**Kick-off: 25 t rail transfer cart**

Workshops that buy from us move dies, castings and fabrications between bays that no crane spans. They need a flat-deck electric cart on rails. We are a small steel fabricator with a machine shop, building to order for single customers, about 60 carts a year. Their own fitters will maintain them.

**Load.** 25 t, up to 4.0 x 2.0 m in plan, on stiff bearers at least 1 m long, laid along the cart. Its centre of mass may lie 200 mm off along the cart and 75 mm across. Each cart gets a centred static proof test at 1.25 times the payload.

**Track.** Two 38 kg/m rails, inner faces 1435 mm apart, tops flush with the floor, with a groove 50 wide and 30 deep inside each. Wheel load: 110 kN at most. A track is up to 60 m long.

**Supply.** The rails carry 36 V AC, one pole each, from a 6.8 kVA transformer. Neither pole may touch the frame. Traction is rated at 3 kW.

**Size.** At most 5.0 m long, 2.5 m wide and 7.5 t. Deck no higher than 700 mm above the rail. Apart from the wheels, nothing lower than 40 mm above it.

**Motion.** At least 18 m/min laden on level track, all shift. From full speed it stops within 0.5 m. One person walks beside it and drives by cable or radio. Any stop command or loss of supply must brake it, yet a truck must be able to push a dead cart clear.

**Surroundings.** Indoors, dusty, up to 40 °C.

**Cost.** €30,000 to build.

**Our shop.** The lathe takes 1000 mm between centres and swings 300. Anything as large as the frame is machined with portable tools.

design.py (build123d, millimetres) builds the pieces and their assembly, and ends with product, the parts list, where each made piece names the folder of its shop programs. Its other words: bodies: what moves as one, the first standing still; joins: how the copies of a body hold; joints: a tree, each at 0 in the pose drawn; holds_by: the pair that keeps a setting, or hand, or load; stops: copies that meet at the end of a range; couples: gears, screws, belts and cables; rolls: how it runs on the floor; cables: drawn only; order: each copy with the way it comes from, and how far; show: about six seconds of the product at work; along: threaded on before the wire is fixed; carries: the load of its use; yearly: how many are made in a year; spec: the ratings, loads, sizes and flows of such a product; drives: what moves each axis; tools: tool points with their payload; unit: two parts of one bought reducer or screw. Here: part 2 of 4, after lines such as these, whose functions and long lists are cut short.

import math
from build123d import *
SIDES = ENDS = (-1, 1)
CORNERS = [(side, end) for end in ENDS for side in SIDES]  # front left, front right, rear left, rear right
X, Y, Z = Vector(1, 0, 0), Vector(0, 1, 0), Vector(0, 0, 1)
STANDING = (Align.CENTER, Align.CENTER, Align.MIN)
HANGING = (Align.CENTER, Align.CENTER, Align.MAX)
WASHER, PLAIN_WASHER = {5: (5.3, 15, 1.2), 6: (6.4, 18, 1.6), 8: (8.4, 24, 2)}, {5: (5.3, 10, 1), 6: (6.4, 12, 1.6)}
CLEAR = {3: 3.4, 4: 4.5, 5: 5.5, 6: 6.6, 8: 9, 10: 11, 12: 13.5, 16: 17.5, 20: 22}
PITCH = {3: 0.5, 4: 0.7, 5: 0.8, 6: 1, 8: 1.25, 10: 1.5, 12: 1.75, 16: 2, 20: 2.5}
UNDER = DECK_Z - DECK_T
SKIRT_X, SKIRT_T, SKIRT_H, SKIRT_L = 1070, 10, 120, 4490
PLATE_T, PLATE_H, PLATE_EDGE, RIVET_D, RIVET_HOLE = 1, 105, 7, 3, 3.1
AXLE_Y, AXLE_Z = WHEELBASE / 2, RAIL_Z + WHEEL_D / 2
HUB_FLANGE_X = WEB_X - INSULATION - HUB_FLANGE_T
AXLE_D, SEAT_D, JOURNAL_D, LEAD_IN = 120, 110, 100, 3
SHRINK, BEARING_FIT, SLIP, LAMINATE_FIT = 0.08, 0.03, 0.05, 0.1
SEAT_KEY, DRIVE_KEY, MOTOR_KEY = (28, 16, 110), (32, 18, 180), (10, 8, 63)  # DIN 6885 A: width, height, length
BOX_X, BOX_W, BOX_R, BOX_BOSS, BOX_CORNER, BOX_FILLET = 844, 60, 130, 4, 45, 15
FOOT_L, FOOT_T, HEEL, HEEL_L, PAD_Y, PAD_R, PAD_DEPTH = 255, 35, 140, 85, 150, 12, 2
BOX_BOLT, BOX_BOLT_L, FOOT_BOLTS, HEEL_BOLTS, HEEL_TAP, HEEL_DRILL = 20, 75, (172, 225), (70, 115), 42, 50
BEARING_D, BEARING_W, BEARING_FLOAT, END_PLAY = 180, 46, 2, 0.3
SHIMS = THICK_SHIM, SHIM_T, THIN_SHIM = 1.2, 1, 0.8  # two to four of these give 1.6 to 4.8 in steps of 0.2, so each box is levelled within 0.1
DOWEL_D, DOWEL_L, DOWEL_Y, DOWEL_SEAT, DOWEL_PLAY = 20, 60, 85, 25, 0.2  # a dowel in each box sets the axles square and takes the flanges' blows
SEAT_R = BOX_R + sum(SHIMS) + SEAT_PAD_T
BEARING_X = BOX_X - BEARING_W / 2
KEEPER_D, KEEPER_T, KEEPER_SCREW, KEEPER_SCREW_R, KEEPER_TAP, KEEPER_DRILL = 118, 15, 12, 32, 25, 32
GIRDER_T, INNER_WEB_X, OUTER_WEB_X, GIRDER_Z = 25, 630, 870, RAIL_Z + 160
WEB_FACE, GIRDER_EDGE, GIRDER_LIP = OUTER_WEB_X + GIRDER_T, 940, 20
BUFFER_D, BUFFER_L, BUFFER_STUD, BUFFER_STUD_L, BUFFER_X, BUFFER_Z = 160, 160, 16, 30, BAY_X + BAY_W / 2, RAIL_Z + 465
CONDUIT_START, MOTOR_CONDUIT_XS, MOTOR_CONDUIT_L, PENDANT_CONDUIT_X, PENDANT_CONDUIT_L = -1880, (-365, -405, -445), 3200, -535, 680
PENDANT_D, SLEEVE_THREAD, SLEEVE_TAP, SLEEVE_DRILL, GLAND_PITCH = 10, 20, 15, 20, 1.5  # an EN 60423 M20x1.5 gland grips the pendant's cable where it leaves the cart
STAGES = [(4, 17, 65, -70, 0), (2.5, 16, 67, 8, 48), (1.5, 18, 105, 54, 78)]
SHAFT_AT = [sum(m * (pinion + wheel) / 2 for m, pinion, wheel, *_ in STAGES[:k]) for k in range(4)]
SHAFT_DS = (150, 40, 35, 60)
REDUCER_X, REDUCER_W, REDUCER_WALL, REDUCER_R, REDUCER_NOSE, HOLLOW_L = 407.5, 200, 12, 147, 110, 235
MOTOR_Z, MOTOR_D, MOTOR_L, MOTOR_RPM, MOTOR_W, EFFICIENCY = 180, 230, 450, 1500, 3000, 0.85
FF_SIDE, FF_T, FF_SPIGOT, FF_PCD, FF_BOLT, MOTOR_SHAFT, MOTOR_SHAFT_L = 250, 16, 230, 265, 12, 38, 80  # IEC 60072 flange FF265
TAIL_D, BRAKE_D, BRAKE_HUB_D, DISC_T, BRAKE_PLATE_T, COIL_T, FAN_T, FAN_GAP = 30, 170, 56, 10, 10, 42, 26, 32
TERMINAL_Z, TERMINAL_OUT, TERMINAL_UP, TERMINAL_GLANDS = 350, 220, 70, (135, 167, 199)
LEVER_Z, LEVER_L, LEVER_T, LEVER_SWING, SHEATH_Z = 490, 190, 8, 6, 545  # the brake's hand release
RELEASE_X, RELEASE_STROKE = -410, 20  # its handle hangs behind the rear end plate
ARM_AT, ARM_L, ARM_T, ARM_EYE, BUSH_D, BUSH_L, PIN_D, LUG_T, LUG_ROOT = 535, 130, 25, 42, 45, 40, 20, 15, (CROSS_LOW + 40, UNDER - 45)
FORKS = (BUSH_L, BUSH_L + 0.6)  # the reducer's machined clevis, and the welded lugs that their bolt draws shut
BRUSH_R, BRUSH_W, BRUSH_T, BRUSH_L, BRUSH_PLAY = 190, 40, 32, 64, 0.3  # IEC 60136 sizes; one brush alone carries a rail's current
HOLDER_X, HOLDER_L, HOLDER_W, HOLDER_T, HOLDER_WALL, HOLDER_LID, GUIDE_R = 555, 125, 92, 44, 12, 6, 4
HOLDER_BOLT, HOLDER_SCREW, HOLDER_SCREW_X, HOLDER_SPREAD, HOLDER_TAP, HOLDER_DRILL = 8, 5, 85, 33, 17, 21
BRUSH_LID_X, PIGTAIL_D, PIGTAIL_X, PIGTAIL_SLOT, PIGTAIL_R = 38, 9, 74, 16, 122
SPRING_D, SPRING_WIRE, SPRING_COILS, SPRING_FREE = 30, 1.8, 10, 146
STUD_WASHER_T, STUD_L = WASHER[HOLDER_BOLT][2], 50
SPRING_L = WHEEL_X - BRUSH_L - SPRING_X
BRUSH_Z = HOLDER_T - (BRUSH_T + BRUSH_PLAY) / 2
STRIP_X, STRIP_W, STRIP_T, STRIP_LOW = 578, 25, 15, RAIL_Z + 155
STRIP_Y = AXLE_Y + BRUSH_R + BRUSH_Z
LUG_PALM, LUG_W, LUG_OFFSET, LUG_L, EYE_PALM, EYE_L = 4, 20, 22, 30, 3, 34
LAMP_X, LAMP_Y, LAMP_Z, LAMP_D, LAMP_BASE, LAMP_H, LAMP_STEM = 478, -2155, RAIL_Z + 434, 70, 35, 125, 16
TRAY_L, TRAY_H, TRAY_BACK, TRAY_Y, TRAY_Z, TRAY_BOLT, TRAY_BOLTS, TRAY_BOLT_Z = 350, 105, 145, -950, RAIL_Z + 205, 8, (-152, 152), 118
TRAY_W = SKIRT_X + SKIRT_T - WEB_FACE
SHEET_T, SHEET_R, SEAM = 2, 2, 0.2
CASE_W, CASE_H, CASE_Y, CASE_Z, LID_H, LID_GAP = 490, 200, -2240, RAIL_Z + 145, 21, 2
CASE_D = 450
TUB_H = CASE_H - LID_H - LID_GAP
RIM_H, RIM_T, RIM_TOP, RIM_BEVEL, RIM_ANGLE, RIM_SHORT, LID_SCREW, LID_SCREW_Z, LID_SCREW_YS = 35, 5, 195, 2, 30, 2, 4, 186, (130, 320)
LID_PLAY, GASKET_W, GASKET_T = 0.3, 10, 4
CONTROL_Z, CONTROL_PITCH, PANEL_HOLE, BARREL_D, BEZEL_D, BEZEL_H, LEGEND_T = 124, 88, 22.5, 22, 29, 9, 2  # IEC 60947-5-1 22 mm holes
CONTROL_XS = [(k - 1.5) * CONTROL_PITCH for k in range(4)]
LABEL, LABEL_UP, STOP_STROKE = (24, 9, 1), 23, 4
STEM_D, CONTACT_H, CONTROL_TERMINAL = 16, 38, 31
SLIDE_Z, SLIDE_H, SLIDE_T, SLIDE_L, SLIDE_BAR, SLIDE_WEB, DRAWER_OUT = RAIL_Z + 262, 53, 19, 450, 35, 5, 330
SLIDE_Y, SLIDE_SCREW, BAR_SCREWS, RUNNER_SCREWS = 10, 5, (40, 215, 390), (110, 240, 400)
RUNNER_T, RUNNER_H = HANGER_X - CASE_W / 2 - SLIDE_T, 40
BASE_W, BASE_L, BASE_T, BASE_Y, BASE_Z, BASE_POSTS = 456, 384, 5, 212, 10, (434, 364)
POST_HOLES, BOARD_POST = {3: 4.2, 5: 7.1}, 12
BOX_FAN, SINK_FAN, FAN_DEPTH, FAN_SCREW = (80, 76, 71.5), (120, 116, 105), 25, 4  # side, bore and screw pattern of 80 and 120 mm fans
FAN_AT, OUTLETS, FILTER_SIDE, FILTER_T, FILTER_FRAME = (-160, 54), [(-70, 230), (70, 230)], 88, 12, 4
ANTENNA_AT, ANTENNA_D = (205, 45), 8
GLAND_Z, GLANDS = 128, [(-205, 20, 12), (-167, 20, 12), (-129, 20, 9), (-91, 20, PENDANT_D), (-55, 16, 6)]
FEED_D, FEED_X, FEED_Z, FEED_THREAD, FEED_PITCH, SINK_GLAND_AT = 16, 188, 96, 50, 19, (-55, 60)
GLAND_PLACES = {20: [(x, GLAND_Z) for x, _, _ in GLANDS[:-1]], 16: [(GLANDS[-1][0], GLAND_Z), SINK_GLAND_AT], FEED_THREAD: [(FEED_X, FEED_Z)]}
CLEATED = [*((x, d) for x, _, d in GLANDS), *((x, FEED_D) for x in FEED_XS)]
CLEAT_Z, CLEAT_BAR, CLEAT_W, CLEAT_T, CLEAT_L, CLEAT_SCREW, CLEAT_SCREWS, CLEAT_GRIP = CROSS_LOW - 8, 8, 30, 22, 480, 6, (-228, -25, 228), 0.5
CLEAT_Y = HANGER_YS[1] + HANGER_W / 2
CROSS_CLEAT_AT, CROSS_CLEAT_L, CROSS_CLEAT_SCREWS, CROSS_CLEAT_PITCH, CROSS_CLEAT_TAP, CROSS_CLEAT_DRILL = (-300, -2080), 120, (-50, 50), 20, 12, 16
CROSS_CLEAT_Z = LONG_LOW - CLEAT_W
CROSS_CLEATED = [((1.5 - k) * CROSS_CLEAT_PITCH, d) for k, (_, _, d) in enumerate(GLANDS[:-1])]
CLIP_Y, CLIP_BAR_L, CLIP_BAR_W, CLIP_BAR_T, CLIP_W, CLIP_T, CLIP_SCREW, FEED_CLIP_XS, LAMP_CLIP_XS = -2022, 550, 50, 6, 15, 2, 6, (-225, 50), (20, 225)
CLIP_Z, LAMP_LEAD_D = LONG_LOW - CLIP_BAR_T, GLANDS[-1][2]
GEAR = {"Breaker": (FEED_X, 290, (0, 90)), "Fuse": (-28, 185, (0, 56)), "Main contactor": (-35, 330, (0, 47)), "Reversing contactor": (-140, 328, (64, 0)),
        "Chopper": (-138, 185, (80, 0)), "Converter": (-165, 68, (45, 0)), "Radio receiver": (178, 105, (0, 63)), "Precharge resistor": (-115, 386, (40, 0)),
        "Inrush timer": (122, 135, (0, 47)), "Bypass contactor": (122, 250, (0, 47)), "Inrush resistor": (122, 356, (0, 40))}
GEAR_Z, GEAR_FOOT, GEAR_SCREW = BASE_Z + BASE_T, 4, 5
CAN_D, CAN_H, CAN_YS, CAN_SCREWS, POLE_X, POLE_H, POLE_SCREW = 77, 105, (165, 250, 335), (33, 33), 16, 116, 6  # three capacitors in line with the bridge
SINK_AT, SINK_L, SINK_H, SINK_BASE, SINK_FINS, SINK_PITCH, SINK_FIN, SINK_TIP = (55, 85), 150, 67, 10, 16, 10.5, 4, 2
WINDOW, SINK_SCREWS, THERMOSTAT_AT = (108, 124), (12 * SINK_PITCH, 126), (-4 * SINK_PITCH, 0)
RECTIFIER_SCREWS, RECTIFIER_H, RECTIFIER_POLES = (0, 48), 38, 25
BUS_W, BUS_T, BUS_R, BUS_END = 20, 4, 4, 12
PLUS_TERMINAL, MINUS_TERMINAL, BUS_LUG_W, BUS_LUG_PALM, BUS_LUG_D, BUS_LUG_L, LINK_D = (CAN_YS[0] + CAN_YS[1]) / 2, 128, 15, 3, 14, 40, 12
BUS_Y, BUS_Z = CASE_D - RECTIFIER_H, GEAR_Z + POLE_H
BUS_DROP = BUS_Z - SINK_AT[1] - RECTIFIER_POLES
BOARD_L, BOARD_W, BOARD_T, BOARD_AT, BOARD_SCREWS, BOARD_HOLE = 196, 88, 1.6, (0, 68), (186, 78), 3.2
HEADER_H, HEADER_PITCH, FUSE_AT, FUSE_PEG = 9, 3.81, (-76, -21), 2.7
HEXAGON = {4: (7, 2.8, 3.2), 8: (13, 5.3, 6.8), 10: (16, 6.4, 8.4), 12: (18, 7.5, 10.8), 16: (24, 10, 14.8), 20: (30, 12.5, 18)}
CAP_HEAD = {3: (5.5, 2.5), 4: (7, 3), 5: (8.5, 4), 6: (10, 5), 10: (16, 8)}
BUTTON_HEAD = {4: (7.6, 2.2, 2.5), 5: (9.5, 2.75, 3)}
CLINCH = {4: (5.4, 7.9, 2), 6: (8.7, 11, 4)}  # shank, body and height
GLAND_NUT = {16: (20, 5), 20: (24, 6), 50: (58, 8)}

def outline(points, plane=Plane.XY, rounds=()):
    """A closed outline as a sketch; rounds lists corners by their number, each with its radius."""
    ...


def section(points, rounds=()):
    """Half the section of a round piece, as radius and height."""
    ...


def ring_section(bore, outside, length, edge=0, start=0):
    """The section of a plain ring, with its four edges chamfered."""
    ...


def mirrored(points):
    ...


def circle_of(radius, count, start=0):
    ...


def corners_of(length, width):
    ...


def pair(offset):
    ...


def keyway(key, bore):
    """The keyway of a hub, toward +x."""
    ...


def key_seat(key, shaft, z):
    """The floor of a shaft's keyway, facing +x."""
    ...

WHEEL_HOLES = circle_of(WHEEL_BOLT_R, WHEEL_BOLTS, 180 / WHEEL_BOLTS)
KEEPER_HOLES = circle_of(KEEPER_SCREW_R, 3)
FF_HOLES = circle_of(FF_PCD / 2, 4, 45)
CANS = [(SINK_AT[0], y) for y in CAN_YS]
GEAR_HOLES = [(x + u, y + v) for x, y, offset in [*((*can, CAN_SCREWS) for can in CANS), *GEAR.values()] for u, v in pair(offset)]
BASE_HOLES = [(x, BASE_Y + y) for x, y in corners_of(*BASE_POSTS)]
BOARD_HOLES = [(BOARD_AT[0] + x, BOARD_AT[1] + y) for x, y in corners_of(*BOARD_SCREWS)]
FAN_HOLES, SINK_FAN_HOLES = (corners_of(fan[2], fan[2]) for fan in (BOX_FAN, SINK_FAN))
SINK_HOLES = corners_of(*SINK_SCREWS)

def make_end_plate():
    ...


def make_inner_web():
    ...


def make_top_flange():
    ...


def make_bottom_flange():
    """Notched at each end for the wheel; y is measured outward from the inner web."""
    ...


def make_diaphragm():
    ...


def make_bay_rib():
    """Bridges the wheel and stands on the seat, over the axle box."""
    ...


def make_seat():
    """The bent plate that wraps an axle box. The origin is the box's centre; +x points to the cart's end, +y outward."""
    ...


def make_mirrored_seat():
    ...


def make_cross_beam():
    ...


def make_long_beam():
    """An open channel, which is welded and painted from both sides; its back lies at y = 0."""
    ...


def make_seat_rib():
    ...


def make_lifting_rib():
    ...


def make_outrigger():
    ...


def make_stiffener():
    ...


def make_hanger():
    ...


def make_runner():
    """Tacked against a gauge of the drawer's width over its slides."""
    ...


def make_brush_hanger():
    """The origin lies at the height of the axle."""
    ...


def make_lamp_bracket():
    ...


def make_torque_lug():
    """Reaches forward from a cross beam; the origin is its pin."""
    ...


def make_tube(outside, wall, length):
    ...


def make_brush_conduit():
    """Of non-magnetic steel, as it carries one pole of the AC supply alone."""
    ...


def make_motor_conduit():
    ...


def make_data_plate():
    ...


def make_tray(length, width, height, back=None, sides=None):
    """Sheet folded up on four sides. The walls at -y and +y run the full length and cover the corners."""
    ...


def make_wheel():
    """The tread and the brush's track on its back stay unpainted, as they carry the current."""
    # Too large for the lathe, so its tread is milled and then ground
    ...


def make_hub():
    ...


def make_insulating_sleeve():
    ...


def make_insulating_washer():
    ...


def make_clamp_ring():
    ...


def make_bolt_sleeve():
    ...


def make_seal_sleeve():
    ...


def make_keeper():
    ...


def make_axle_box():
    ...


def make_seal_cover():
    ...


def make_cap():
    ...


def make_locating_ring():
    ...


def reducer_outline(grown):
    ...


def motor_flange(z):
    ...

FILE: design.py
def make_reducer_case():
    half, tail, nose = REDUCER_W / 2, -REDUCER_R - 20, SHAFT_AT[3] + REDUCER_NOSE
    with BuildPart() as case:
        extrude(reducer_outline(0), half, both=True)
        with Locations((tail, 0, 0)):  # split flange and its bolts
            Box(SHAFT_AT[3] + 80 - tail, 24, REDUCER_W + 30, align=(Align.MIN, Align.CENTER, Align.CENTER))
        for x in (tail + 25, 118, 218):
            for z in (-half - 7, half + 7):
                extrude(hexagon(13, Plane((x, 0, z), X, Y)), 18, both=True)
        for x, d, proud in zip(SHAFT_AT, (210, 72, 66), (HOLLOW_L / 2 - half - 1, 16, 16)):  # bearing covers
            with Locations((x, 0)):
                Cylinder(d / 2, REDUCER_W + 2 * proud)
        with Locations((SHAFT_AT[3], 0, half - 1)):  # motor bell
            Cylinder(58, MOTOR_Z - half, align=STANDING)
        extrude(Pos(SHAFT_AT[3], 0) * motor_flange(MOTOR_Z), -FF_T - 4)
        for z in (-FORKS[0] / 2 - LUG_T, FORKS[0] / 2):  # clevis for the torque arm
            with BuildSketch(Plane.XY.offset(z)):
                SlotCenterPoint((ARM_AT - 45, 0), (ARM_AT, 0), 2 * ARM_EYE)
            extrude(amount=LUG_T)
        with Locations(Plane((120, REDUCER_R - 20, 0), X, Y)):  # breather
            Cylinder(9, 30, align=STANDING)
            with Locations((0, 0, 26)):
                Cylinder(15, 12, align=STANDING)
        extrude(hexagon(22, Plane((210, 25 - REDUCER_R, 0), X, -Y)), 16)  # drain plug
        extrude(hexagon(32, Plane((150, -70, -half), X, -Z)), 8)  # sight glass
        extrude(reducer_outline(-REDUCER_WALL), half - REDUCER_WALL, both=True, mode=Mode.SUBTRACT)
        Hole(SHAFT_DS[0] / 2 + SLIP)
        for x, d in zip(SHAFT_AT[1:3], SHAFT_DS[1:3]):
            with Locations((x, 0)):
                Cylinder(d / 2 + SLIP, REDUCER_W + 16.2, mode=Mode.SUBTRACT)
        with Locations((SHAFT_AT[3], 0, MOTOR_Z)):
            Hole(SHAFT_DS[3] / 2 + SLIP, MOTOR_Z - half + REDUCER_WALL + 1)
            Hole(FF_SPIGOT / 2, 5)
            with Locations((0, 0, half + 20 - MOTOR_Z)):  # seat of the input bearing
                Cylinder(SHAFT_DS[3] / 2 + 10 + SLIP, 20.2, mode=Mode.SUBTRACT)
            with Locations(*FF_HOLES):
                Hole(FF_BOLT / 2, FF_T + 5)
        with Locations((ARM_AT, 0)):
            Hole(PIN_D / 2 + 0.25)
    return case.part


def gear_ring(stage, is_wheel, bore=0):
    module, pinion, wheel, start, stop = STAGES[stage]
    wider = 0 if is_wheel else 2
    return ring_section(bore, module * (wheel if is_wheel else pinion) - 0.5, stop - start + 2 * wider, start=start - wider)


def make_reducer_output():
    with BuildPart() as shaft:
        revolve(ring_section(AXLE_D, SHAFT_DS[0], HOLLOW_L, 1, -HOLLOW_L / 2), Axis.Z)
        revolve(gear_ring(0, True, SHAFT_DS[0] - 10), Axis.Z)
        revolve(ring_section(SHAFT_DS[0] - 10, SHAFT_DS[0] + 20, 20, start=REDUCER_WALL - REDUCER_W / 2 + 0.1), Axis.Z)
        revolve(ring_section(SHAFT_DS[0] - 10, SHAFT_DS[0] + 20, 20, start=REDUCER_W / 2 - REDUCER_WALL - 20.1), Axis.Z)
        extrude(keyway(DRIVE_KEY, AXLE_D), HOLLOW_L / 2, both=True, mode=Mode.SUBTRACT)
    return shaft.part


def make_lay_shaft(k):
    with BuildPart() as shaft:
        Cylinder(SHAFT_DS[k] / 2, REDUCER_W + 16)
        revolve(gear_ring(k - 1, False), Axis.Z)
        revolve(gear_ring(k, True), Axis.Z)
    return shaft.part


def make_reducer_input():
    start = STAGES[2][4] + 2
    with BuildPart() as quill:
        revolve(gear_ring(2, False), Axis.Z)
        revolve(ring_section(0, SHAFT_DS[3], MOTOR_Z - 8 - start, start=start), Axis.Z)
        revolve(ring_section(0, SHAFT_DS[3] + 20, 20, start=REDUCER_W / 2 + 10), Axis.Z)
        with Locations((0, 0, MOTOR_Z)):
            Hole(MOTOR_SHAFT / 2, MOTOR_SHAFT_L + 2)
        extrude(Pos(0, 0, MOTOR_Z) * keyway(MOTOR_KEY, MOTOR_SHAFT), -MOTOR_SHAFT_L, mode=Mode.SUBTRACT)
    return quill.part


def make_motor_stator():
    """The origin is the flange's face; the terminal box faces the axle."""
    r, neck = MOTOR_D / 2, MOTOR_SHAFT / 2 + 1.05
    with BuildPart() as stator:
        extrude(motor_flange(0), FF_T)
        revolve(section([(0, -4), (FF_SPIGOT / 2 - SLIP, -4), (FF_SPIGOT / 2 - SLIP, 1), (r - 15, 1), (r - 15, 55), (r, 65), (r, 300), (r - 4, 300), (r - 4, 306), (r, 306), (r, MOTOR_L - 4), (r - 2, MOTOR_L - 4), (r - 2, MOTOR_L), (0, MOTOR_L)]), Axis.Z)
        with Locations((-r + 15, 0, TERMINAL_Z)):
            Box(TERMINAL_OUT - r + 15, 110, 140, align=(Align.MAX, Align.CENTER, Align.CENTER))
        with Locations(*[Plane((-x, 55, TERMINAL_Z), X, Y) for x in TERMINAL_GLANDS]):  # glands
            Cylinder(13, TERMINAL_UP - 55, align=STANDING)
        with PolarLocations(r, 4, 45):  # brush covers
            with Locations((0, 0, 385)):
                Box(10, 50, 70)
        revolve(section([(0, -5), (neck, -5), (neck, 30), (95, 30), (95, 80), (76, 80), (76, 290), (95, 290), (95, MOTOR_L - 25), (neck, MOTOR_L - 25), (neck, MOTOR_L + 1), (0, MOTOR_L + 1)]), Axis.Z, mode=Mode.SUBTRACT)
        with Locations(*FF_HOLES):
            Hole(CLEAR[FF_BOLT] / 2, FF_T + 1)
    return stator.part


BRAKE_END = MOTOR_L + DISC_T + BRAKE_PLATE_T + COIL_T
FAN_Z = BRAKE_END + FAN_GAP


def make_motor_rotor():
    s, tail = MOTOR_SHAFT / 2, TAIL_D / 2
    with BuildPart() as rotor:
        revolve(section([(0, -MOTOR_SHAFT_L), (s - 1, -MOTOR_SHAFT_L), (s, 1 - MOTOR_SHAFT_L), (s, -4), (s + 1, -4), (s + 1, 30.1), (26, 30.1), (26, 50), (66, 55), (75, 80), (75, 290),
                         (66, 315), (48, 320), (48, 405), (26, 405), (26, MOTOR_L - 25.1), (s + 1, MOTOR_L - 25.1), (s + 1, MOTOR_L + 1), (tail, MOTOR_L + 1), (tail, FAN_Z + FAN_T), (0, FAN_Z + FAN_T)]), Axis.Z)
        extrude(key_seat(MOTOR_KEY, MOTOR_SHAFT, -MOTOR_SHAFT_L / 2), MOTOR_KEY[1], mode=Mode.SUBTRACT)
    return rotor.part


def toothed(grown):
    with BuildSketch() as sketch:
        Circle(BRAKE_HUB_D / 2 - 3 + grown)
        with PolarLocations(BRAKE_HUB_D / 2 - 3, 12):
            Rectangle(6 + 2 * grown, 6 + 2 * grown)
    return sketch.sketch


def make_brake_hub():
    with BuildPart() as hub:
        extrude(toothed(0), DISC_T + BRAKE_PLATE_T)
        Hole(TAIL_D / 2)
    return hub.part


def make_brake_disc():
    with BuildPart() as disc:
        Cylinder(BRAKE_D / 2 - 20, DISC_T - 0.2, align=STANDING)
        extrude(toothed(0.04), DISC_T, mode=Mode.SUBTRACT)
    return disc.part


BRAKE_POSTS = circle_of(BRAKE_D / 2 - 10, 3, 60)


def make_brake_plate():
    with BuildPart() as plate:
        revolve(ring_section(BRAKE_HUB_D + 10, BRAKE_D, BRAKE_PLATE_T), Axis.Z)
        with Locations(*BRAKE_POSTS):
            Hole(6)
    return plate.part


def make_brake_coil():
    """The coil body with its springs and three posts; the origin is the motor's end shield."""
    with BuildPart() as body:
        revolve(ring_section(BRAKE_HUB_D + 10, BRAKE_D, COIL_T, start=DISC_T + BRAKE_PLATE_T), Axis.Z)
        with Locations(*BRAKE_POSTS):
            Cylinder(6, BRAKE_END - MOTOR_L + 4, align=STANDING)
        with Locations(Plane((0, 0, LEVER_Z - MOTOR_L), X, Y)):  # pivots of the hand release
            with Locations((0, 0, BRAKE_D / 2 - 1), Pos(0, 0, 1 - BRAKE_D / 2) * FLIP):
                Cylinder(4, 13, align=STANDING)
    return body.part


def make_brake_lever():
    """A yoke round the coil body that draws the pressure plate off the disc; the origin lies between its pivots."""
    with BuildPart() as lever:
        with BuildSketch():
            Circle(BRAKE_D / 2 + 11)
            Circle(BRAKE_D / 2 + 5, mode=Mode.SUBTRACT)
            with Locations((10, 0)):
                Rectangle(BRAKE_D, 2 * BRAKE_D, align=(Align.MIN, Align.CENTER), mode=Mode.SUBTRACT)
        extrude(amount=LEVER_T, both=True)
        with Locations((-BRAKE_D / 2 - 7, 0)):
            Box(LEVER_L - BRAKE_D / 2 + 3, 20, LEVER_T, align=(Align.MAX, Align.CENTER, Align.CENTER))
        with Locations(Plane.XZ):
            Hole(4 + SLIP)
    return lever.part


def make_motor_fan():
    """Straight blades, as it runs both ways."""
    with BuildPart() as fan:
        revolve(section([(TAIL_D / 2, 0), (95, 0), (95, 3), (28, 3), (28, FAN_T), (TAIL_D / 2, FAN_T)]), Axis.Z)
        with PolarLocations(64, 9):
            Box(76, 3, FAN_T - 2, align=STANDING)
    return fan.part


def make_fan_cowl():
    r, length = MOTOR_D / 2, FAN_Z - MOTOR_L + FAN_T + 16
    with BuildPart() as cowl:
        revolve(section([(r, 0), (r, length), (0, length), (0, length - 2), (r - 2, length - 2), (r - 2, 0)], [(1, 14), (4, 12)]), Axis.Z)
        with Locations((0, 0, length)):
            with PolarLocations(62, 18):
                Box(62, 8, 6, mode=Mode.SUBTRACT)
        with Locations((0, 0, 28)):  # the air leaves past the brake
            with PolarLocations(r, 24):
                Box(8, 9, 36, mode=Mode.SUBTRACT)
        with Locations((-r, 0, LEVER_Z - MOTOR_L + 10)):  # window for the release lever
            Box(20, 32, 36, mode=Mode.SUBTRACT)
        with Locations((1 - r, 0, SHEATH_Z - MOTOR_L + 4)):  # abutment of its cable's sheath
            Box(LEVER_L - r + 13, 24, 6, align=(Align.MAX, Align.CENTER, Align.CENTER))
        with Locations((-LEVER_L, 0)):
            Hole(3.5)
    return cowl.part


def make_release_sleeve():
    with BuildPart() as sleeve:
        revolve(section([(3.5, 24), (LAMP_STEM / 2, 24), (LAMP_STEM / 2, 0), (13, 0), (13, -40), (5 + SLIP, -40), (5 + SLIP, 0), (3.5, 0)]), Axis.Z)
    return sleeve.part


def make_release_handle():
    with BuildPart() as handle:
        Cylinder(5, 50, align=HANGING)
        with Locations(Plane((0, 0, -52), Y, X)):
            Cylinder(9, 80)
    return handle.part


def make_torque_arm():
    with BuildPart() as arm:
        with BuildSketch():
            SlotCenterToCenter(ARM_L, 2 * ARM_EYE)
            with Locations(*pair((ARM_L / 2, 0))):
                Circle(BUSH_D / 2, mode=Mode.SUBTRACT)
        extrude(amount=ARM_T)
    return arm.part


def make_rubber_bush():
    with BuildPart() as bush:
        revolve(ring_section(PIN_D + 0.2, PIN_D + 10, BUSH_L, start=-BUSH_L / 2), Axis.Z)
        revolve(ring_section(PIN_D + 2, BUSH_D + SHRINK, ARM_T + 5, 1, -(ARM_T + 5) / 2), Axis.Z)
    return bush.part


# ---------------------------------------------------------------- current collectors; +x points at the wheel

HOLDER_BOLTS = [(STRIP_X - HOLDER_X, y) for y in (-HOLDER_SPREAD, HOLDER_SPREAD)]
HOLDER_SCREWS = [(HOLDER_SCREW_X, y) for y in (-HOLDER_SPREAD, HOLDER_SPREAD)]


def make_brush_holder():
    with BuildPart() as holder:
        Box(HOLDER_L, HOLDER_W, HOLDER_T, align=(Align.MIN, Align.CENTER, Align.MIN))
        with BuildSketch(Plane.XY.offset(HOLDER_T)):
            with Locations((HOLDER_WALL, 0)):
                RectangleRounded(HOLDER_L, BRUSH_W + BRUSH_PLAY, GUIDE_R, align=(Align.MIN, Align.CENTER))
        extrude(amount=-BRUSH_T - BRUSH_PLAY, mode=Mode.SUBTRACT)
        with Locations(*HOLDER_BOLTS):
            Hole(CLEAR[HOLDER_BOLT] / 2)
        with Locations(*[(x, y, HOLDER_T) for x, y in HOLDER_SCREWS]):
            Hole(HOLDER_SCREW / 2, HOLDER_TAP)
            Hole((HOLDER_SCREW - PITCH[HOLDER_SCREW]) / 2, HOLDER_DRILL)
        with Locations(Plane((0, 0, BRUSH_Z), Y, -X)):
            Hole(CLEAR[HOLDER_BOLT] / 2, HOLDER_WALL + 1)
    return holder.part

def make_brush_lid():
    """Comes off with the holder left in place; the pigtail runs in its slot as the brush wears."""
    with BuildPart() as lid:
        with BuildSketch():
            with Locations((BRUSH_LID_X, 0)):
                Rectangle(HOLDER_L - BRUSH_LID_X, HOLDER_W, align=(Align.MIN, Align.CENTER))
            SlotCenterPoint((HOLDER_L, 0), (PIGTAIL_X, 0), PIGTAIL_SLOT, mode=Mode.SUBTRACT)
        extrude(amount=HOLDER_LID)
        with Locations(*HOLDER_SCREWS):
            Hole(CLEAR[HOLDER_SCREW] / 2)
    return lid.part


def make_brush():
    with BuildPart() as brush:
        Box(BRUSH_W, BRUSH_T, BRUSH_L, align=STANDING)
        chamfer(brush.edges().filter_by(Axis.Z), 1)
    return brush.part


def make_brush_spring():
    return make_tube(SPRING_D, SPRING_WIRE, SPRING_L)


def make_cable_lug():
    with BuildPart() as lug:
        with BuildSketch():
            SlotCenterPoint((LUG_OFFSET / 2, 0), (LUG_OFFSET, 0), LUG_W)
            Circle(4.2, mode=Mode.SUBTRACT)
        extrude(amount=LUG_PALM)
        with Locations((LUG_OFFSET, 0)):
            Cylinder(FEED_D / 2 + 1, LUG_L, align=STANDING)
    return lug.part


def make_pigtail_eye():
    with BuildPart() as eye:
        with BuildSketch():
            Circle(LUG_W / 2)
            Rectangle(EYE_L / 2, PIGTAIL_D, align=(Align.MIN, Align.CENTER))
            Circle(4.2, mode=Mode.SUBTRACT)
        extrude(amount=EYE_PALM)
        with Locations(Plane((EYE_L, 0, EYE_PALM / 2), Y, X)):
            Cylinder(PIGTAIL_D / 2 + 2, EYE_L / 2 + 2, align=HANGING)
    return eye.part


# ---------------------------------------------------------------- buffers, lamp, pendant and transmitter

def make_buffer():
    """The origin lies on the end plate, and z points away from the cart."""
    with BuildPart() as buffer:
        Cylinder(BUFFER_D / 2, BUFFER_L, align=STANDING)
        revolve(shank(BUFFER_STUD, BUFFER_STUD_L), Axis.Z)
    return buffer.part

def make_lamp_base():
    with BuildPart() as base:
        revolve(section([(4, 24), (LAMP_STEM / 2, 24), (LAMP_STEM / 2, 0), (LAMP_D / 2, 0), (LAMP_D / 2, -LAMP_BASE), (0, -LAMP_BASE), (0, -5), (4, -5)]), Axis.Z)
    return base.part


def make_lamp_lens():
    r, h = LAMP_D / 2 - 1, LAMP_H - LAMP_BASE
    with BuildPart() as lens:
        revolve(section([(r, 0), (r, -h), (0, -h), (0, 2.5 - h), (r - 2.5, 2.5 - h), (r - 2.5, 0)], [(1, 6), (4, 3.5)]), Axis.Z)
    return lens.part


PENDANT, TRANSMITTER = (70, 220, 55), (50, 150, 40)


def make_handset(size, buttons, tail):
    """A case with a row of buttons, a mushroom stop at +y, and a cable sleeve or aerial there."""
    width, length, height = size
    with BuildPart() as handset:
        Box(width, length, height, align=STANDING)
        fillet(handset.edges(), 8)
        with Locations(*[(0, (k + 0.7) * length / (buttons + 1.6) - length / 2, height) for k in range(buttons)]):
            Cylinder(width / 6, 5, align=STANDING)
        with Locations((0, length / 2 - width / 2.6, height)):
            Cylinder(width / 4.5, 16, align=STANDING)
        with Locations(Plane((0, length / 2, height / 2), X, Y)):
            Cone(tail, tail * 0.7, 30, align=STANDING)
    return handset.part


def make_pendant():
    return make_handset(PENDANT, 4, 12)


def make_transmitter():
    return make_handset(TRANSMITTER, 4, 5)


# ---------------------------------------------------------------- control drawer

def make_control_box():
    """The origin is the middle of its underside."""
    front, rear = Plane((0, -CASE_D / 2, 0), X, -Y), Plane((0, CASE_D / 2, 0), X, -Y)
    with BuildPart() as tub:
        add(make_tray(CASE_W, CASE_D, TUB_H))
        with BuildSketch(front):
            with Locations(*[(x, CONTROL_Z) for x in CONTROL_XS]):
                Circle(PANEL_HOLE / 2)
        extrude(amount=-SHEET_T, mode=Mode.SUBTRACT)
        with BuildSketch(rear):
            for d, places in [*GLAND_PLACES.items(), (ANTENNA_D, [ANTENNA_AT])]:
                with Locations(*places):
                    Circle(d / 2 + 0.25)
            with Locations(FAN_AT):  # filtered air inlet
                Circle(BOX_FAN[1] / 2)
                with Locations(*FAN_HOLES):
                    Circle(CLEAR[FAN_SCREW] / 2)
            with Locations(SINK_AT):
                RectangleRounded(*WINDOW, 5)
                with Locations(*SINK_HOLES):
                    Circle(CLEAR[GEAR_SCREW] / 2)
        extrude(amount=SHEET_T, mode=Mode.SUBTRACT)
        with BuildSketch():
            with Locations(*[(x, y - CASE_D / 2) for x, y in OUTLETS]):  # filtered air outlets
                Circle(BOX_FAN[1] / 2)
                with Locations(*FAN_HOLES):
                    Circle(CLINCH[FAN_SCREW][0] / 2)
            with Locations(*[(x, y - CASE_D / 2) for x, y in BASE_HOLES]):
                Circle(POST_HOLES[5] / 2)
        extrude(amount=SHEET_T, mode=Mode.SUBTRACT)
        with Locations(*[Plane((side * CASE_W / 2, SLIDE_Y + y - CASE_D / 2, SLIDE_Z - CASE_Z), Y, side * X) for side in SIDES for y in BAR_SCREWS]):
            Hole(CLEAR[SLIDE_SCREW] / 2, 2 * SHEET_T)
    return tub.part


LID_W, LID_D = CASE_W + 2 * LID_PLAY, CASE_D + 2 * LID_PLAY
INSIDE_W, INSIDE_D = CASE_W - 2 * SHEET_T, CASE_D - 2 * SHEET_T
RIM_SECTION = [(0, 0), (-RIM_H, 0), (-RIM_H, RIM_T), (-RIM_BEVEL / math.tan(math.radians(RIM_ANGLE)), RIM_T), (0, RIM_T - RIM_BEVEL)]


def make_lid():
    """Built open side up. Its side walls stand on the box's, with the screw holes in line; front and back leave the seam."""
    with BuildPart() as lid:
        add(make_tray(LID_W, LID_D, LID_H, sides=LID_H + LID_GAP))
        with Locations(*[Plane((side * CASE_W / 2, y - CASE_D / 2, CASE_H - LID_SCREW_Z), Y, side * X) for side in SIDES for y in LID_SCREW_YS]):
            Hole(CLEAR[LID_SCREW] / 2, 2 * SHEET_T)
    return lid.part


def make_lid_gasket():
    """At its free size: the rims squeeze it by a quarter."""
    length, width = (size - 2 * (SHEET_T + SHEET_R) for size in (LID_W, LID_D))
    with BuildPart() as gasket:
        with BuildSketch():
            Rectangle(length, width)
            Rectangle(length - 2 * GASKET_W, width - 2 * GASKET_W, mode=Mode.SUBTRACT)
        extrude(amount=-GASKET_T)
    return gasket.part


def make_rim(length):
    """A flat bar inside the wall, whose bevel leads the lid home."""
    with BuildPart() as rim:
        extrude(outline(RIM_SECTION, Plane.YZ), length / 2, both=True)
    return rim.part


def make_side_rim():
    with BuildPart() as rim:
        add(make_rim(INSIDE_D - 2 * RIM_T))
        with Locations(*[(y - CASE_D / 2, LID_SCREW_Z - RIM_TOP) for y in LID_SCREW_YS]):
            Hole(LID_SCREW / 2)
    return rim.part


def make_end_rim():
    return make_rim(INSIDE_W - 2 * RIM_SHORT)


def make_mounting_plate():
    """In the box's x and y."""
    with BuildPart() as plate:
        with BuildSketch():
            with Locations((0, BASE_Y)):
                RectangleRounded(BASE_W, BASE_L, 5)
            for holes, d in ((BASE_HOLES, CLEAR[5]), (GEAR_HOLES, GEAR_SCREW), (BOARD_HOLES, POST_HOLES[3])):
                with Locations(*holes):
                    Circle(d / 2, mode=Mode.SUBTRACT)
        extrude(amount=BASE_T)
    return plate.part


def sink_outline():
    """The extruded section: tapered fins stand on the base."""
    points = []
    for k in range(SINK_FINS // 2):
        x = (k + 0.5) * SINK_PITCH
        points += [(x - SINK_FIN / 2, SINK_BASE), (x - SINK_TIP / 2, SINK_H), (x + SINK_TIP / 2, SINK_H), (x + SINK_FIN / 2, SINK_BASE)]
    return mirrored([*points, (points[-1][0], 0)])


def make_heat_sink():
    """Every hole falls between two fins."""
    with BuildPart() as sink:
        extrude(outline(sink_outline(), Plane.XZ), SINK_L / 2, both=True)
        with Locations(*SINK_HOLES, *pair(RECTIFIER_SCREWS)):
            Hole(GEAR_SCREW / 2)
        with Locations(*SINK_FAN_HOLES, THERMOSTAT_AT):
            Hole(FAN_SCREW / 2)
    return sink.part


def bus_start(terminal):
    return min(CAN_YS[0], terminal) - BUS_Y - BUS_END


def make_bus_bar(terminal=PLUS_TERMINAL):
    """Lies on the capacitors' poles and bends down to the bridge; the origin is its outer corner's y and the poles' z."""
    start, low = bus_start(terminal), -BUS_DROP - BUS_END
    with BuildPart() as bar:
        extrude(outline([(start, 0), (-BUS_T, 0), (-BUS_T, low), (0, low), (0, BUS_T), (start, BUS_T)], Plane.YZ, [(1, BUS_R), (4, BUS_R + BUS_T)]), BUS_W / 2, both=True)
        with Locations(*[(0, y - BUS_Y) for y in CAN_YS], Plane((0, 0, -BUS_DROP), X, Y)):
            Hole(CLEAR[POLE_SCREW] / 2)
        with Locations((0, terminal - BUS_Y)):
            Hole(CLINCH[POLE_SCREW][0] / 2)
    return bar.part


def make_minus_bus_bar():
    return make_bus_bar(MINUS_TERMINAL)


def make_bus_lug():
    """The palm lies on z = 0 and the barrel points along +x."""
    neck = BUS_W / 2 + BUS_LUG_PALM
    with BuildPart() as lug:
        with BuildSketch():
            Circle(BUS_LUG_W / 2)
            Rectangle(neck + BUS_LUG_D / 2, BUS_LUG_W, align=(Align.MIN, Align.CENTER))
            Circle(CLEAR[POLE_SCREW] / 2, mode=Mode.SUBTRACT)
        extrude(amount=BUS_LUG_PALM)
        with Locations(Plane((neck, 0, BUS_LUG_D / 2 + 0.5), Y, X)):
            Cylinder(BUS_LUG_D / 2, BUS_LUG_L - neck, align=STANDING)
    return lug.part


def make_relay_board():
    with BuildPart() as board:
        Box(BOARD_L, BOARD_W, BOARD_T, align=STANDING)
        with Locations(*corners_of(*BOARD_SCREWS)):
            Hole(BOARD_HOLE / 2)
        with Locations(FUSE_AT):
            Hole(FUSE_PEG / 2)
    return board.part


# Each unit's terminal studs, as x, y and height
STUDS = {"Breaker": [(x, y, 57) for x, y in corners_of(36, 136)], "Rectifier": [(-POLE_X, -28, RECTIFIER_H), (POLE_X, -2, RECTIFIER_H)],
         "Fuse": [(0, -31, 42), (0, 31, 42)], "Main contactor": [(0, -20, 84), (0, 20, 84)],
         "Reversing contactor": [(x, y, 52) for x, y in corners_of(70, 40)], "Chopper": [(45, 45, 74), (45, -15, 74), (-45, 45, 74)], "Bypass contactor": [(0, -20, 57), (0, 20, 57)]}
# The tapped poles that the bus bars are screwed to
POLES = {"Capacitor": [(side * POLE_X, 0, POLE_H) for side in SIDES], "Rectifier": [(side * POLE_X, RECTIFIER_POLES, RECTIFIER_H) for side in SIDES]}
POLE_TAP = 10


def make_unit(name, blocks, screws=None, can=None):
    """A piece of switchgear: a foot with two holes, blocks as length, width and height, a round can, and its studs."""
    screws = screws or GEAR[name][2]
    with BuildPart() as unit:
        with BuildSketch():
            RectangleRounded(max(2 * screws[0] + 14, 24), max(2 * screws[1] + 14, 24), 4)
        extrude(amount=GEAR_FOOT)
        for block in blocks:
            with BuildSketch():
                RectangleRounded(*block[:2], 3)
            extrude(amount=block[2])
        if can:
            Cylinder(can[0] / 2, can[1], align=STANDING)
        for stud in STUDS.get(name, ()):
            with Locations(stud):
                Cylinder(4, 14, align=HANGING)
                with Locations((0, 0, -5)):
                    Cylinder(7, 9, align=HANGING)
        for pole in POLES.get(name, ()):
            with Locations(pole):
                Cylinder(8, 14, align=HANGING)
                Hole(POLE_SCREW / 2, POLE_TAP)
        with Locations(*pair(screws)):
            Hole(CLEAR[GEAR_SCREW] / 2)
    return unit.part


def make_breaker():
    return make_unit("Breaker", [(75, 165, 45), (75, 102, 68), (14, 30, 86)])


def make_rectifier():
    return make_unit("Rectifier", [(64, 82, 27)], RECTIFIER_SCREWS)


def make_capacitor():
    return make_unit("Capacitor", [], CAN_SCREWS, (CAN_D, CAN_H))


def make_fuse():
    return make_unit("Fuse", [(36, 96, 30), (22, 36, 40)])


def make_main_contactor():
    return make_unit("Main contactor", [(46, 76, 40), (40, 68, 73)], can=(52, 42))


def make_bypass_contactor():
    return make_unit("Bypass contactor", [(46, 78, 30), (42, 72, 46)])


def make_inrush_timer():
    return make_unit("Inrush timer", [(28, 78, 45)])


def make_inrush_resistor():
    return make_unit("Inrush resistor", [(28, 64, 26)])


def make_precharge_resistor():
    return make_unit("Precharge resistor", [(64, 28, 26)])


def make_reversing_contactor():
    return make_unit("Reversing contactor", [(112, 70, 30), (104, 64, 41)])


def make_chopper():
    return make_unit("Chopper", [(144, 144, 14), (136, 136, 63)])


def make_converter():
    return make_unit("Converter", [(74, 74, 32)])


def make_radio_receiver():
    return make_unit("Radio receiver", [(70, 110, 45)])


def make_fan(side, bore, screws):
    """The struts and the rings of its guard lie at z = 0."""
    with BuildPart() as fan:
        with BuildSketch():
            RectangleRounded(side, side, 4)
            Circle(bore / 2, mode=Mode.SUBTRACT)
            with Locations(*corners_of(screws, screws)):
                Circle(CLEAR[FAN_SCREW] / 2 if side > BOX_FAN[0] else FAN_SCREW / 2, mode=Mode.SUBTRACT)
        extrude(amount=FAN_DEPTH)
        Cylinder(side / 5, FAN_DEPTH - 2, align=STANDING)
        with PolarLocations(0, 2, 0, 180):
            Box(side - 2, 4, 3, align=STANDING)
        for ring in (0.55, 0.7, 0.85):
            revolve(ring_section(ring * bore, ring * bore + 4, 2), Axis.Z)
        with Locations(*[Rot(0, 0, 360 * k / 7) * Pos(0.31 * side, 0, FAN_DEPTH / 2) * Rot(40, 0, 0) for k in range(7)]):
            Box(0.28 * side, 16, 1.2)
    return fan.part


def make_air_filter():
    """A screwed frame with a louvred cover, which unclips for a change of the mat."""
    with BuildPart() as housing:
        with BuildSketch():
            RectangleRounded(FILTER_SIDE, FILTER_SIDE, 5)
        extrude(amount=FILTER_T)
        Cylinder(BOX_FAN[1] / 2, FILTER_T - 2, align=STANDING, mode=Mode.SUBTRACT)
        with BuildSketch(Plane.XY.offset(FILTER_T)):
            for y in range(-30, 31, 6):
                with Locations((0, y)):
                    SlotOverall(2 * round(math.sqrt((BOX_FAN[1] / 2 - 2) ** 2 - y ** 2)), 3)
        extrude(amount=-2, mode=Mode.SUBTRACT)
        with Locations(*[(*hole, FILTER_T) for hole in FAN_HOLES]):
            CounterBoreHole(CLEAR[FAN_SCREW] / 2, 4.5, FILTER_T - FILTER_FRAME)
    return housing.part


def make_filter_mat():
    with BuildPart() as mat:
        Cylinder(BOX_FAN[1] / 2, FILTER_T - 2 - FILTER_FRAME, align=STANDING)
    return mat.part


def make_thermostat():
    with BuildPart() as thermostat:
        extrude(hexagon(14), 4)
        Cylinder(6.5, 14, align=STANDING)
        revolve(shank(FAN_SCREW, 6), Axis.Z)
    return thermostat.part


def make_antenna():
    with BuildPart() as antenna:
        revolve(section([(0, -12), (ANTENNA_D / 2, -12), (ANTENNA_D / 2, 0), (7, 0), (7, 12), (4.5, 16), (4, 55), (0, 55)]), Axis.Z)
    return antenna.part


def make_legend_plate():
    with BuildPart() as plate:
        with BuildSketch():
            Circle(15.5)
            RectangleRounded(31, 30, 1.5, align=(Align.CENTER, Align.MIN))
            Circle(PANEL_HOLE / 2, mode=Mode.SUBTRACT)
        extrude(amount=LEGEND_T)
        with Locations((0, LABEL_UP, LEGEND_T)):
            Box(*LABEL, align=HANGING, mode=Mode.SUBTRACT)
    return plate.part


def make_legend_label():
    with BuildPart() as label:
        Box(*LABEL, align=HANGING)
    return label.part


def make_bezel():
    """The origin lies on the legend plate."""
    with BuildPart() as bezel:
        revolve(section([(0, -16), (BARREL_D / 2, -16), (BARREL_D / 2, 0), (BEZEL_D / 2, 0), (BEZEL_D / 2, BEZEL_H - 1.5), (BEZEL_D / 2 - 1.5, BEZEL_H),
                         (STEM_D / 2 + SLIP, BEZEL_H), (STEM_D / 2 + SLIP, -8), (0, -8)]), Axis.Z)
    return bezel.part


def control_head(points, rounds=(), foot=-8):
    return section([(0, foot), (STEM_D / 2, foot), *points], [(k + 2, radius) for k, radius in rounds])


def make_green_lens():
    with BuildPart() as lens:
        revolve(control_head([(STEM_D / 2, BEZEL_H), (12, BEZEL_H), (12, 17), (0, 17)], [(2, 3)]), Axis.Z)
    return lens.part


def make_key_barrel():
    with BuildPart() as barrel:
        revolve(control_head([(STEM_D / 2, BEZEL_H + 0.1), (10, BEZEL_H + 0.1), (9, 20), (0, 20)], [(2, 1)]), Axis.Z)
        with Locations((0, 0, 20)):
            Box(2, 8, 12, align=HANGING, mode=Mode.SUBTRACT)
    return barrel.part


def make_stop_mushroom():
    under = BEZEL_H + STOP_STROKE + 2
    with BuildPart() as mushroom:
        revolve(control_head([(STEM_D / 2, under), (19, under), (19, under + 9), (12, under + 14), (0, under + 14)], [(2, 4), (3, 8)], STOP_STROKE - 8), Axis.Z)
    return mushroom.part


def make_selector_knob():
    with BuildPart() as knob:
        revolve(control_head([(STEM_D / 2, BEZEL_H + 0.1), (12, BEZEL_H + 0.1), (12, 13), (0, 13)]), Axis.Z)
        with BuildSketch(Plane.XY.offset(13)):
            SlotOverall(26, 7, rotation=90)
        extrude(amount=12)
    return knob.part


def make_contact_block():
    with BuildPart() as block:
        Cylinder(15, 14, align=STANDING)
        with Locations((0, 0, 14)):
            Box(30, CONTACT_H, 30, align=STANDING)
        Hole(BARREL_D / 2, 14)
    return block.part


BAR_T = SLIDE_T - SLIDE_WEB - 1
CATCH_AT, CATCH_L = 30, 10


def bar_section(grown):
    """Across the slide: x is its height and y its thickness, from the box's wall."""
    half = SLIDE_BAR / 2 + grown
    return outline(mirrored([(half, -grown), (half, 6 - grown), (half + 3, 6 - grown), (half + 3, 10 + grown), (half, 10 + grown), (half, BAR_T + grown)]), Plane((0, 0, 0), Y, X))


def make_slide_rail():
    """x runs back from its front end and z away from the box."""
    with BuildPart() as rail:
        with BuildSketch(Plane((0, 0, 2), Y, X)) as sketch:
            Rectangle(SLIDE_H, SLIDE_T - 2, align=(Align.CENTER, Align.MIN))
            fillet(sketch.vertices(), 4)
        extrude(amount=SLIDE_L)
        extrude(bar_section(0.1), SLIDE_L, mode=Mode.SUBTRACT)
        with Locations((CATCH_AT, 0, BAR_T - 3)):
            Box(CATCH_L, 8, 4, align=(Align.MIN, Align.CENTER, Align.MIN))
        with Locations(*[(x, 0) for x in RUNNER_SCREWS]):
            Hole(SLIDE_SCREW / 2)
    return rail.part


def make_slide_bar():
    with BuildPart() as bar:
        extrude(bar_section(0), SLIDE_L)
        with Locations((CATCH_AT, 0, BAR_T - 3.5)):
            Box(DRAWER_OUT + CATCH_L, 9, 4, align=(Align.MIN, Align.CENTER, Align.MIN), mode=Mode.SUBTRACT)
        with Locations(*[(x, 0) for x in BAR_SCREWS]):
            Hole(SLIDE_SCREW / 2, 8)
    return bar.part


def make_slide_lever():
    with BuildPart() as lever:
        with Locations((0, 0, 1)):
            Box(14, 28, BAR_T + 2, align=(Align.MAX, Align.CENTER, Align.MIN))
        fillet(lever.edges().filter_by(Axis.X), 3)
    return lever.part


def make_cleat(length, cables, screws):
    with BuildPart() as cleat:
        Box(length, CLEAT_W, CLEAT_T, align=HANGING)
        for x, d in cables:
            with BuildSketch(Plane.XZ):
                with Locations((x, 0)):
                    SlotOverall(2 * (d - CLEAT_GRIP), d, rotation=90)
            extrude(amount=CLEAT_W, both=True, mode=Mode.SUBTRACT)
        with Locations(*[(x, 0) for x in screws]):
            Hole(CLEAR[CLEAT_SCREW] / 2)
    return cleat.part


def make_cable_cleat():
    return make_cleat(CLEAT_L, CLEATED, CLEAT_SCREWS)


def make_cross_cleat():
    return make_cleat(CROSS_CLEAT_L, CROSS_CLEATED, CROSS_CLEAT_SCREWS)


def clip_eye(d):
    """How far a P-clip holds its cable beside its screw, and off its bar."""
    return d / 2 + CLIP_T + CLIP_W / 2, d / 2 + CLIP_T


def make_clip(d):
    """The origin is its screw's hole; the cable runs along x, on the +y side."""
    beside, off = clip_eye(d)
    with BuildPart() as clip:
        with BuildSketch(Plane.YZ):
            with Locations((-CLIP_W / 2, 0)):
                Rectangle(beside + CLIP_W / 2, CLIP_T, align=Align.MIN)
            with Locations((beside, off)):
                Circle(off)
                Circle(d / 2, mode=Mode.SUBTRACT)
        extrude(amount=CLIP_W / 2, both=True)
        Hole(CLEAR[CLIP_SCREW] / 2)
    return clip.part


# ---------------------------------------------------------------- standard parts

def hexagon(flats, plane=Plane.XY):
    with BuildSketch(plane) as sketch:
        RegularPolygon(flats / 2, 6, major_radius=False)
    return sketch.sketch


def shank(d, length):
    return section([(0, 0), (0, -length), (d / 2 - 0.6, -length), (d / 2, 0.6 - length), (d / 2, 0)])


def crowned(flats, height):
    """What turns the corners off a hexagon."""
    r, edge = flats / 2 - 0.01, flats / 16
    return section([(0, 0), (r, 0), (r + 2 * edge, edge), (r + 2 * edge, height - edge), (r, height), (0, height)])


def make_hex_bolt(d, length):
    flats, height, _ = HEXAGON[d]
    with BuildPart() as bolt:
        extrude(hexagon(flats), height)
        revolve(crowned(flats, height), Axis.Z, mode=Mode.INTERSECT)
        revolve(shank(d, length), Axis.Z)
    return bolt.part


def make_nut(d, flats=None, height=None, insert=0):
    flats, height = flats or HEXAGON[d][0], height or HEXAGON[d][2]
    with BuildPart() as nut:
        extrude(hexagon(flats), height)
        revolve(crowned(flats, height), Axis.Z, mode=Mode.INTERSECT)
        if insert:
            Cylinder(0.45 * flats, height + insert, align=STANDING)
        Hole(d / 2)
    return nut.part


def make_washer(d, sizes=WASHER):
    bore, outside, thickness = sizes[d]
    return make_tube(outside, (outside - bore) / 2, thickness)


def make_cap_screw(d, length):
    head, socket = CAP_HEAD[d]
    with BuildPart() as screw:
        Cylinder(head / 2, d, align=STANDING)
        revolve(shank(d, length), Axis.Z)
        extrude(hexagon(socket, Plane.XY.offset(d)), -0.55 * d, mode=Mode.SUBTRACT)
    return screw.part


def make_button_screw(d, length):
    head, height, socket = BUTTON_HEAD[d]
    with BuildPart() as screw:
        revolve(section([(0, 0), (head / 2, 0), (head / 2, 0.15 * height), (0.4 * head, 0.6 * height), (0.22 * head, height), (0, height)]), Axis.Z)
        revolve(shank(d, length), Axis.Z)
        extrude(hexagon(socket, Plane.XY.offset(height)), -0.6 * height, mode=Mode.SUBTRACT)
    return screw.part


def make_rivet():
    grip, r = SKIRT_T + PLATE_T, RIVET_D / 2
    with BuildPart() as rivet:
        revolve(section([(0, 1.8), (r, 1.4), (2.6, 0), (r, 0), (r, -grip), (2.6, -grip), (r, -grip - 1.4), (0, -grip - 1.8)]), Axis.Z)
    return rivet.part


def make_standoff(d, length):
    return make_tube(POST_HOLES[d], (POST_HOLES[d] - d) / 2, length)


def make_clinch_nut(d):
    hole, body, height = CLINCH[d]
    with BuildPart() as nut:
        revolve(section([(d / 2, -0.9), (hole / 2, -0.9), (hole / 2, 0), (body / 2, 0), (body / 2, height), (d / 2, height)]), Axis.Z)
    return nut.part


def make_dowel():
    with BuildPart() as dowel:
        Cylinder(DOWEL_D / 2, DOWEL_L, align=STANDING)
        chamfer(dowel.edges().filter_by(GeomType.CIRCLE), 2)
    return dowel.part


GLAND_L, GLAND_THREAD = 28, 12


def gland_body(d):
    flats = GLAND_NUT[d][0]
    with BuildPart() as gland:
        revolve(section([(0, -GLAND_THREAD), (d / 2, -GLAND_THREAD), (d / 2, GLAND_L - 14), (flats / 2, GLAND_L - 14), (flats / 2, GLAND_L - 5), (flats / 2 - 3, GLAND_L), (0, GLAND_L)]), Axis.Z)
        extrude(hexagon(flats), 4)
        extrude(hexagon(flats + 0.4, Plane.XY.offset(8)), 10)
    return gland.part


def make_gland(d):
    with BuildPart() as gland:
        add(gland_body(d))
        if d == FEED_THREAD:
            with Locations(*pair((FEED_PITCH / 2, 0))):
                Hole(FEED_D / 2 + 0.25)
        else:
            Hole(max(cable for _, thread, cable in GLANDS if thread == d) / 2 + 0.25)
    return gland.part


def make_pendant_gland():
    """Two screws draw the saddle on its nose down on the cable's sheath."""
    with BuildPart() as gland:
        add(gland_body(SLEEVE_THREAD))
        with BuildSketch(Plane.XY.offset(GLAND_L)):
            Circle(PENDANT_D / 2 + 3)
            Rectangle(28, 5)
        extrude(amount=8)
        with Locations(*[Plane((side * 11, 2.5, GLAND_L + 4), X, Y) for side in SIDES]):
            Cylinder(2.75, 2.5, align=STANDING)
        Hole(PENDANT_D / 2)
    return gland.part


# ---------------------------------------------------------------- places

def at(origin, up=Z, x=None):
    """A place whose z points along up."""
    return Plane(origin, x or (X if abs(Vector(up).X) < 0.5 else Y), up).location


def across(side, x, y, z, thickness):
    """For a plate that stands across the cart, centred on y, with its x pointing outward."""
    return at((side * x, y + side * thickness / 2, z), -side * Y, side * X)


def lengthwise(side, x, z, thickness, y=0):
    """For a plate that stands along the cart, with its inner face at x."""
    return at((x if side > 0 else -x - thickness, y, z), X, Y)


def on_axle(side, end, x, way=1):
    """On the axle at x from the middle, with z outward (or inward) and x up."""
    return at((side * x, end * AXLE_Y, AXLE_Z), way * side * X, Z)


def on_box(side, end):
    return at((side * BOX_X, end * AXLE_Y, AXLE_Z), -end * X, Z)


def on_seat(side, end):
    return at((side * BOX_X, end * AXLE_Y, AXLE_Z), Z, end * Y)


def on_foot(side, end, leaf):
    """For a leaf of the shim pack, counted from the box; its slot opens toward the wheel."""
    return on_seat(side, end) * at((0, 0, BOX_R + sum(SHIMS[:leaf + (side != end)])), side * end * Z, X)


def on_heel(side, end, leaf):
    return on_seat(side, end) * at((-BOX_R - sum(SHIMS[:leaf + (side == end)]), 0, 0), side * end * X, -Z)


def on_holder(side, end):
    """The closed face lies on the hanger, and the lid faces the axle."""
    return at((side * HOLDER_X, end * STRIP_Y, AXLE_Z), -end * Y, side * X)


def on_brush(side, end, x, way=1, turned=None):
    """On a brush's axis, with z toward the wheel (or away from it)."""
    return at((side * x, end * (AXLE_Y + BRUSH_R), AXLE_Z), way * side * X, turned or Z)


def on_slide(side):
    return DRAWER * at((side * CASE_W / 2, SLIDE_Y, SLIDE_Z - CASE_Z), side * X, Y)


def on_panel(x, out=0):
    return DRAWER * at((x, -out, CONTROL_Z), -Y)


def on_rear(x, z, way=1, inside=0):
    return DRAWER * at((x, CASE_D - inside, z), way * Y)


def on_plate(name):
    return DRAWER * Pos(*GEAR[name][:2], GEAR_Z)


FLIP = Rot(180, 0, 0)
DRAWER = Pos(0, CASE_Y, CASE_Z)
REDUCER = at((REDUCER_X, AXLE_Y, AXLE_Z), -X, -Y)
MOTOR = REDUCER * Pos(SHAFT_AT[3], 0, MOTOR_Z)
PINS = [REDUCER * Pos(ARM_AT, up) for up in (0, ARM_L)]

TRAY = at((-WEB_FACE - TRAY_W / 2, TRAY_Y, TRAY_Z), Z, -Y)
SINK, RECTIFIER = on_rear(*SINK_AT), DRAWER * at((SINK_AT[0], CASE_D, SINK_AT[1]), -Y)
FILTERS = [on_rear(*FAN_AT), *(DRAWER * Pos(*outlet) * FLIP for outlet in OUTLETS)]
RELEASE = Pos(RELEASE_X, -LAMP_Y, LAMP_Z)
LEVER = MOTOR * Pos(0, 0, LEVER_Z)
PENDANT_AT, TRANSMITTER_AT = (at((x, TRAY_Y + y, TRAY_Z + SHEET_T), Z, -X) for x, y in ((-1035, 55), (-945, 85)))
SKIRT_Z = UNDER - SKIRT_H / 2
CLEAT, CROSS_CLEAT = Pos(0, CLEAT_Y, CLEAT_Z), at((*CROSS_CLEAT_AT, CROSS_CLEAT_Z), Z, Y)
FEED_CLIPS, LAMP_CLIPS = ([at((x, CLIP_Y, CLIP_Z), -Z, way) for x in xs] for xs, way in ((FEED_CLIP_XS, -X), (LAMP_CLIP_XS, X)))
# The bars' terminals, plus and minus, with x along their lugs: toward the fuse, and across the box
PLUS_X, MINUS_X = (SINK_AT[0] + side * POLE_X for side in SIDES)
BUS_TERMINALS = [DRAWER * at((x, y, BUS_Z + BUS_T), Z, way) for x, y, way in
                 ((PLUS_X, PLUS_TERMINAL, Vector(GEAR["Fuse"][0] - PLUS_X, GEAR["Fuse"][1] + STUDS["Fuse"][0][1] - PLUS_TERMINAL)), (MINUS_X, MINUS_TERMINAL, -X))]
STUD_X = HOLDER_X - STUD_WASHER_T - HEXAGON[HOLDER_BOLT][2]
LUG_X = STUD_X - EYE_PALM
# The conduits of the motor and the pendant as x, front end and length
CONDUITS = [*((x, CONDUIT_START, MOTOR_CONDUIT_L) for x in MOTOR_CONDUIT_XS), (PENDANT_CONDUIT_X, CONDUIT_START, PENDANT_CONDUIT_L)]
# Lugs on the brush studs, over the pigtails' eyes, as corner, layer and the way that the barrel stands: the four links, then the two feeds
LUGS = [*((corner, 0, Z) for corner in CORNERS), *((corner, 1, -Z) for corner in CORNERS[:2])]
# The faces that washers lie on
WHEEL_BOLT_SEATS = [on_axle(*corner, HUB_FLANGE_X) * Pos(*hole) * FLIP for corner in CORNERS for hole in WHEEL_HOLES]
KEEPER_SCREW_SEATS = [on_axle(*corner, BEARING_X + BEARING_W + KEEPER_T) * Pos(*hole) for corner in CORNERS for hole in KEEPER_HOLES]
MOTOR_BOLT_SEATS = [MOTOR * Pos(*hole, FF_T) for hole in FF_HOLES]
TRAY_BOLT_SEATS = [TRAY * at((x, TRAY_W / 2 - SHEET_T, TRAY_BOLT_Z), -Y) for x in TRAY_BOLTS]
RAIL_SCREW_SEATS = [on_slide(side) * Pos(x, 0, SLIDE_T + RUNNER_T) for side in SIDES for x in RUNNER_SCREWS]
LUG_SEATS = [on_brush(side, end, LUG_X - LUG_PALM * (2 if end < 0 else 1), -1) for side, end in CORNERS]
CLEAT_SEATS = [cleat * Pos(x, 0, -CLEAT_T) * FLIP for cleat, screws in ((CLEAT, CLEAT_SCREWS), (CROSS_CLEAT, CROSS_CLEAT_SCREWS)) for x in screws]
POLE_SEATS = [*(DRAWER * Pos(x + side * POLE_X, y, BUS_Z + BUS_T) for side in SIDES for x, y in CANS), *(RECTIFIER * Pos(x, y, z + BUS_T) for x, y, z in POLES["Rectifier"])]
AXLE_BOX_BOLTS = [on_box(*corner) * place for corner in CORNERS for place in
                  [*(at((BOX_R - FOOT_T + PAD_DEPTH, y, 0), -X) for y in FOOT_BOLTS), *(at((-x, -SEAT_R - GIRDER_T, 0), -Y) for x in HEEL_BOLTS)]]

if __name__ == "__main__":
    end_plate, inner_web, top_flange, bottom_flange, diaphragm = make_end_plate(), make_inner_web(), make_top_flange(), make_bottom_flange(), make_diaphragm()
    bay_rib, seat, mirrored_seat, cross_beam, long_beam = make_bay_rib(), make_seat(), make_mirrored_seat(), make_cross_beam(), make_long_beam()
    seat_rib, lifting_rib, outrigger, stiffener, hanger = make_seat_rib(), make_lifting_rib(), make_outrigger(), make_stiffener(), make_hanger()
    runner, brush_hanger, torque_lug, data_plate = make_runner(), make_brush_hanger(), make_torque_lug(), make_data_plate()
    brush_conduit, motor_conduit = make_brush_conduit(), make_motor_conduit()
    wheel, hub, insulating_sleeve, insulating_washer, clamp_ring = make_wheel(), make_hub(), make_insulating_sleeve(), make_insulating_washer(), make_clamp_ring()
    bolt_sleeve, seal_sleeve, dowel, lamp_bracket, stem_nut = make_bolt_sleeve(), make_seal_sleeve(), make_dowel(), make_lamp_bracket(), make_nut(LAMP_STEM, height=8)
    keeper, axle_box, seal_cover, cap, locating_ring = make_keeper(), make_axle_box(), make_seal_cover(), make_cap(), make_locating_ring()
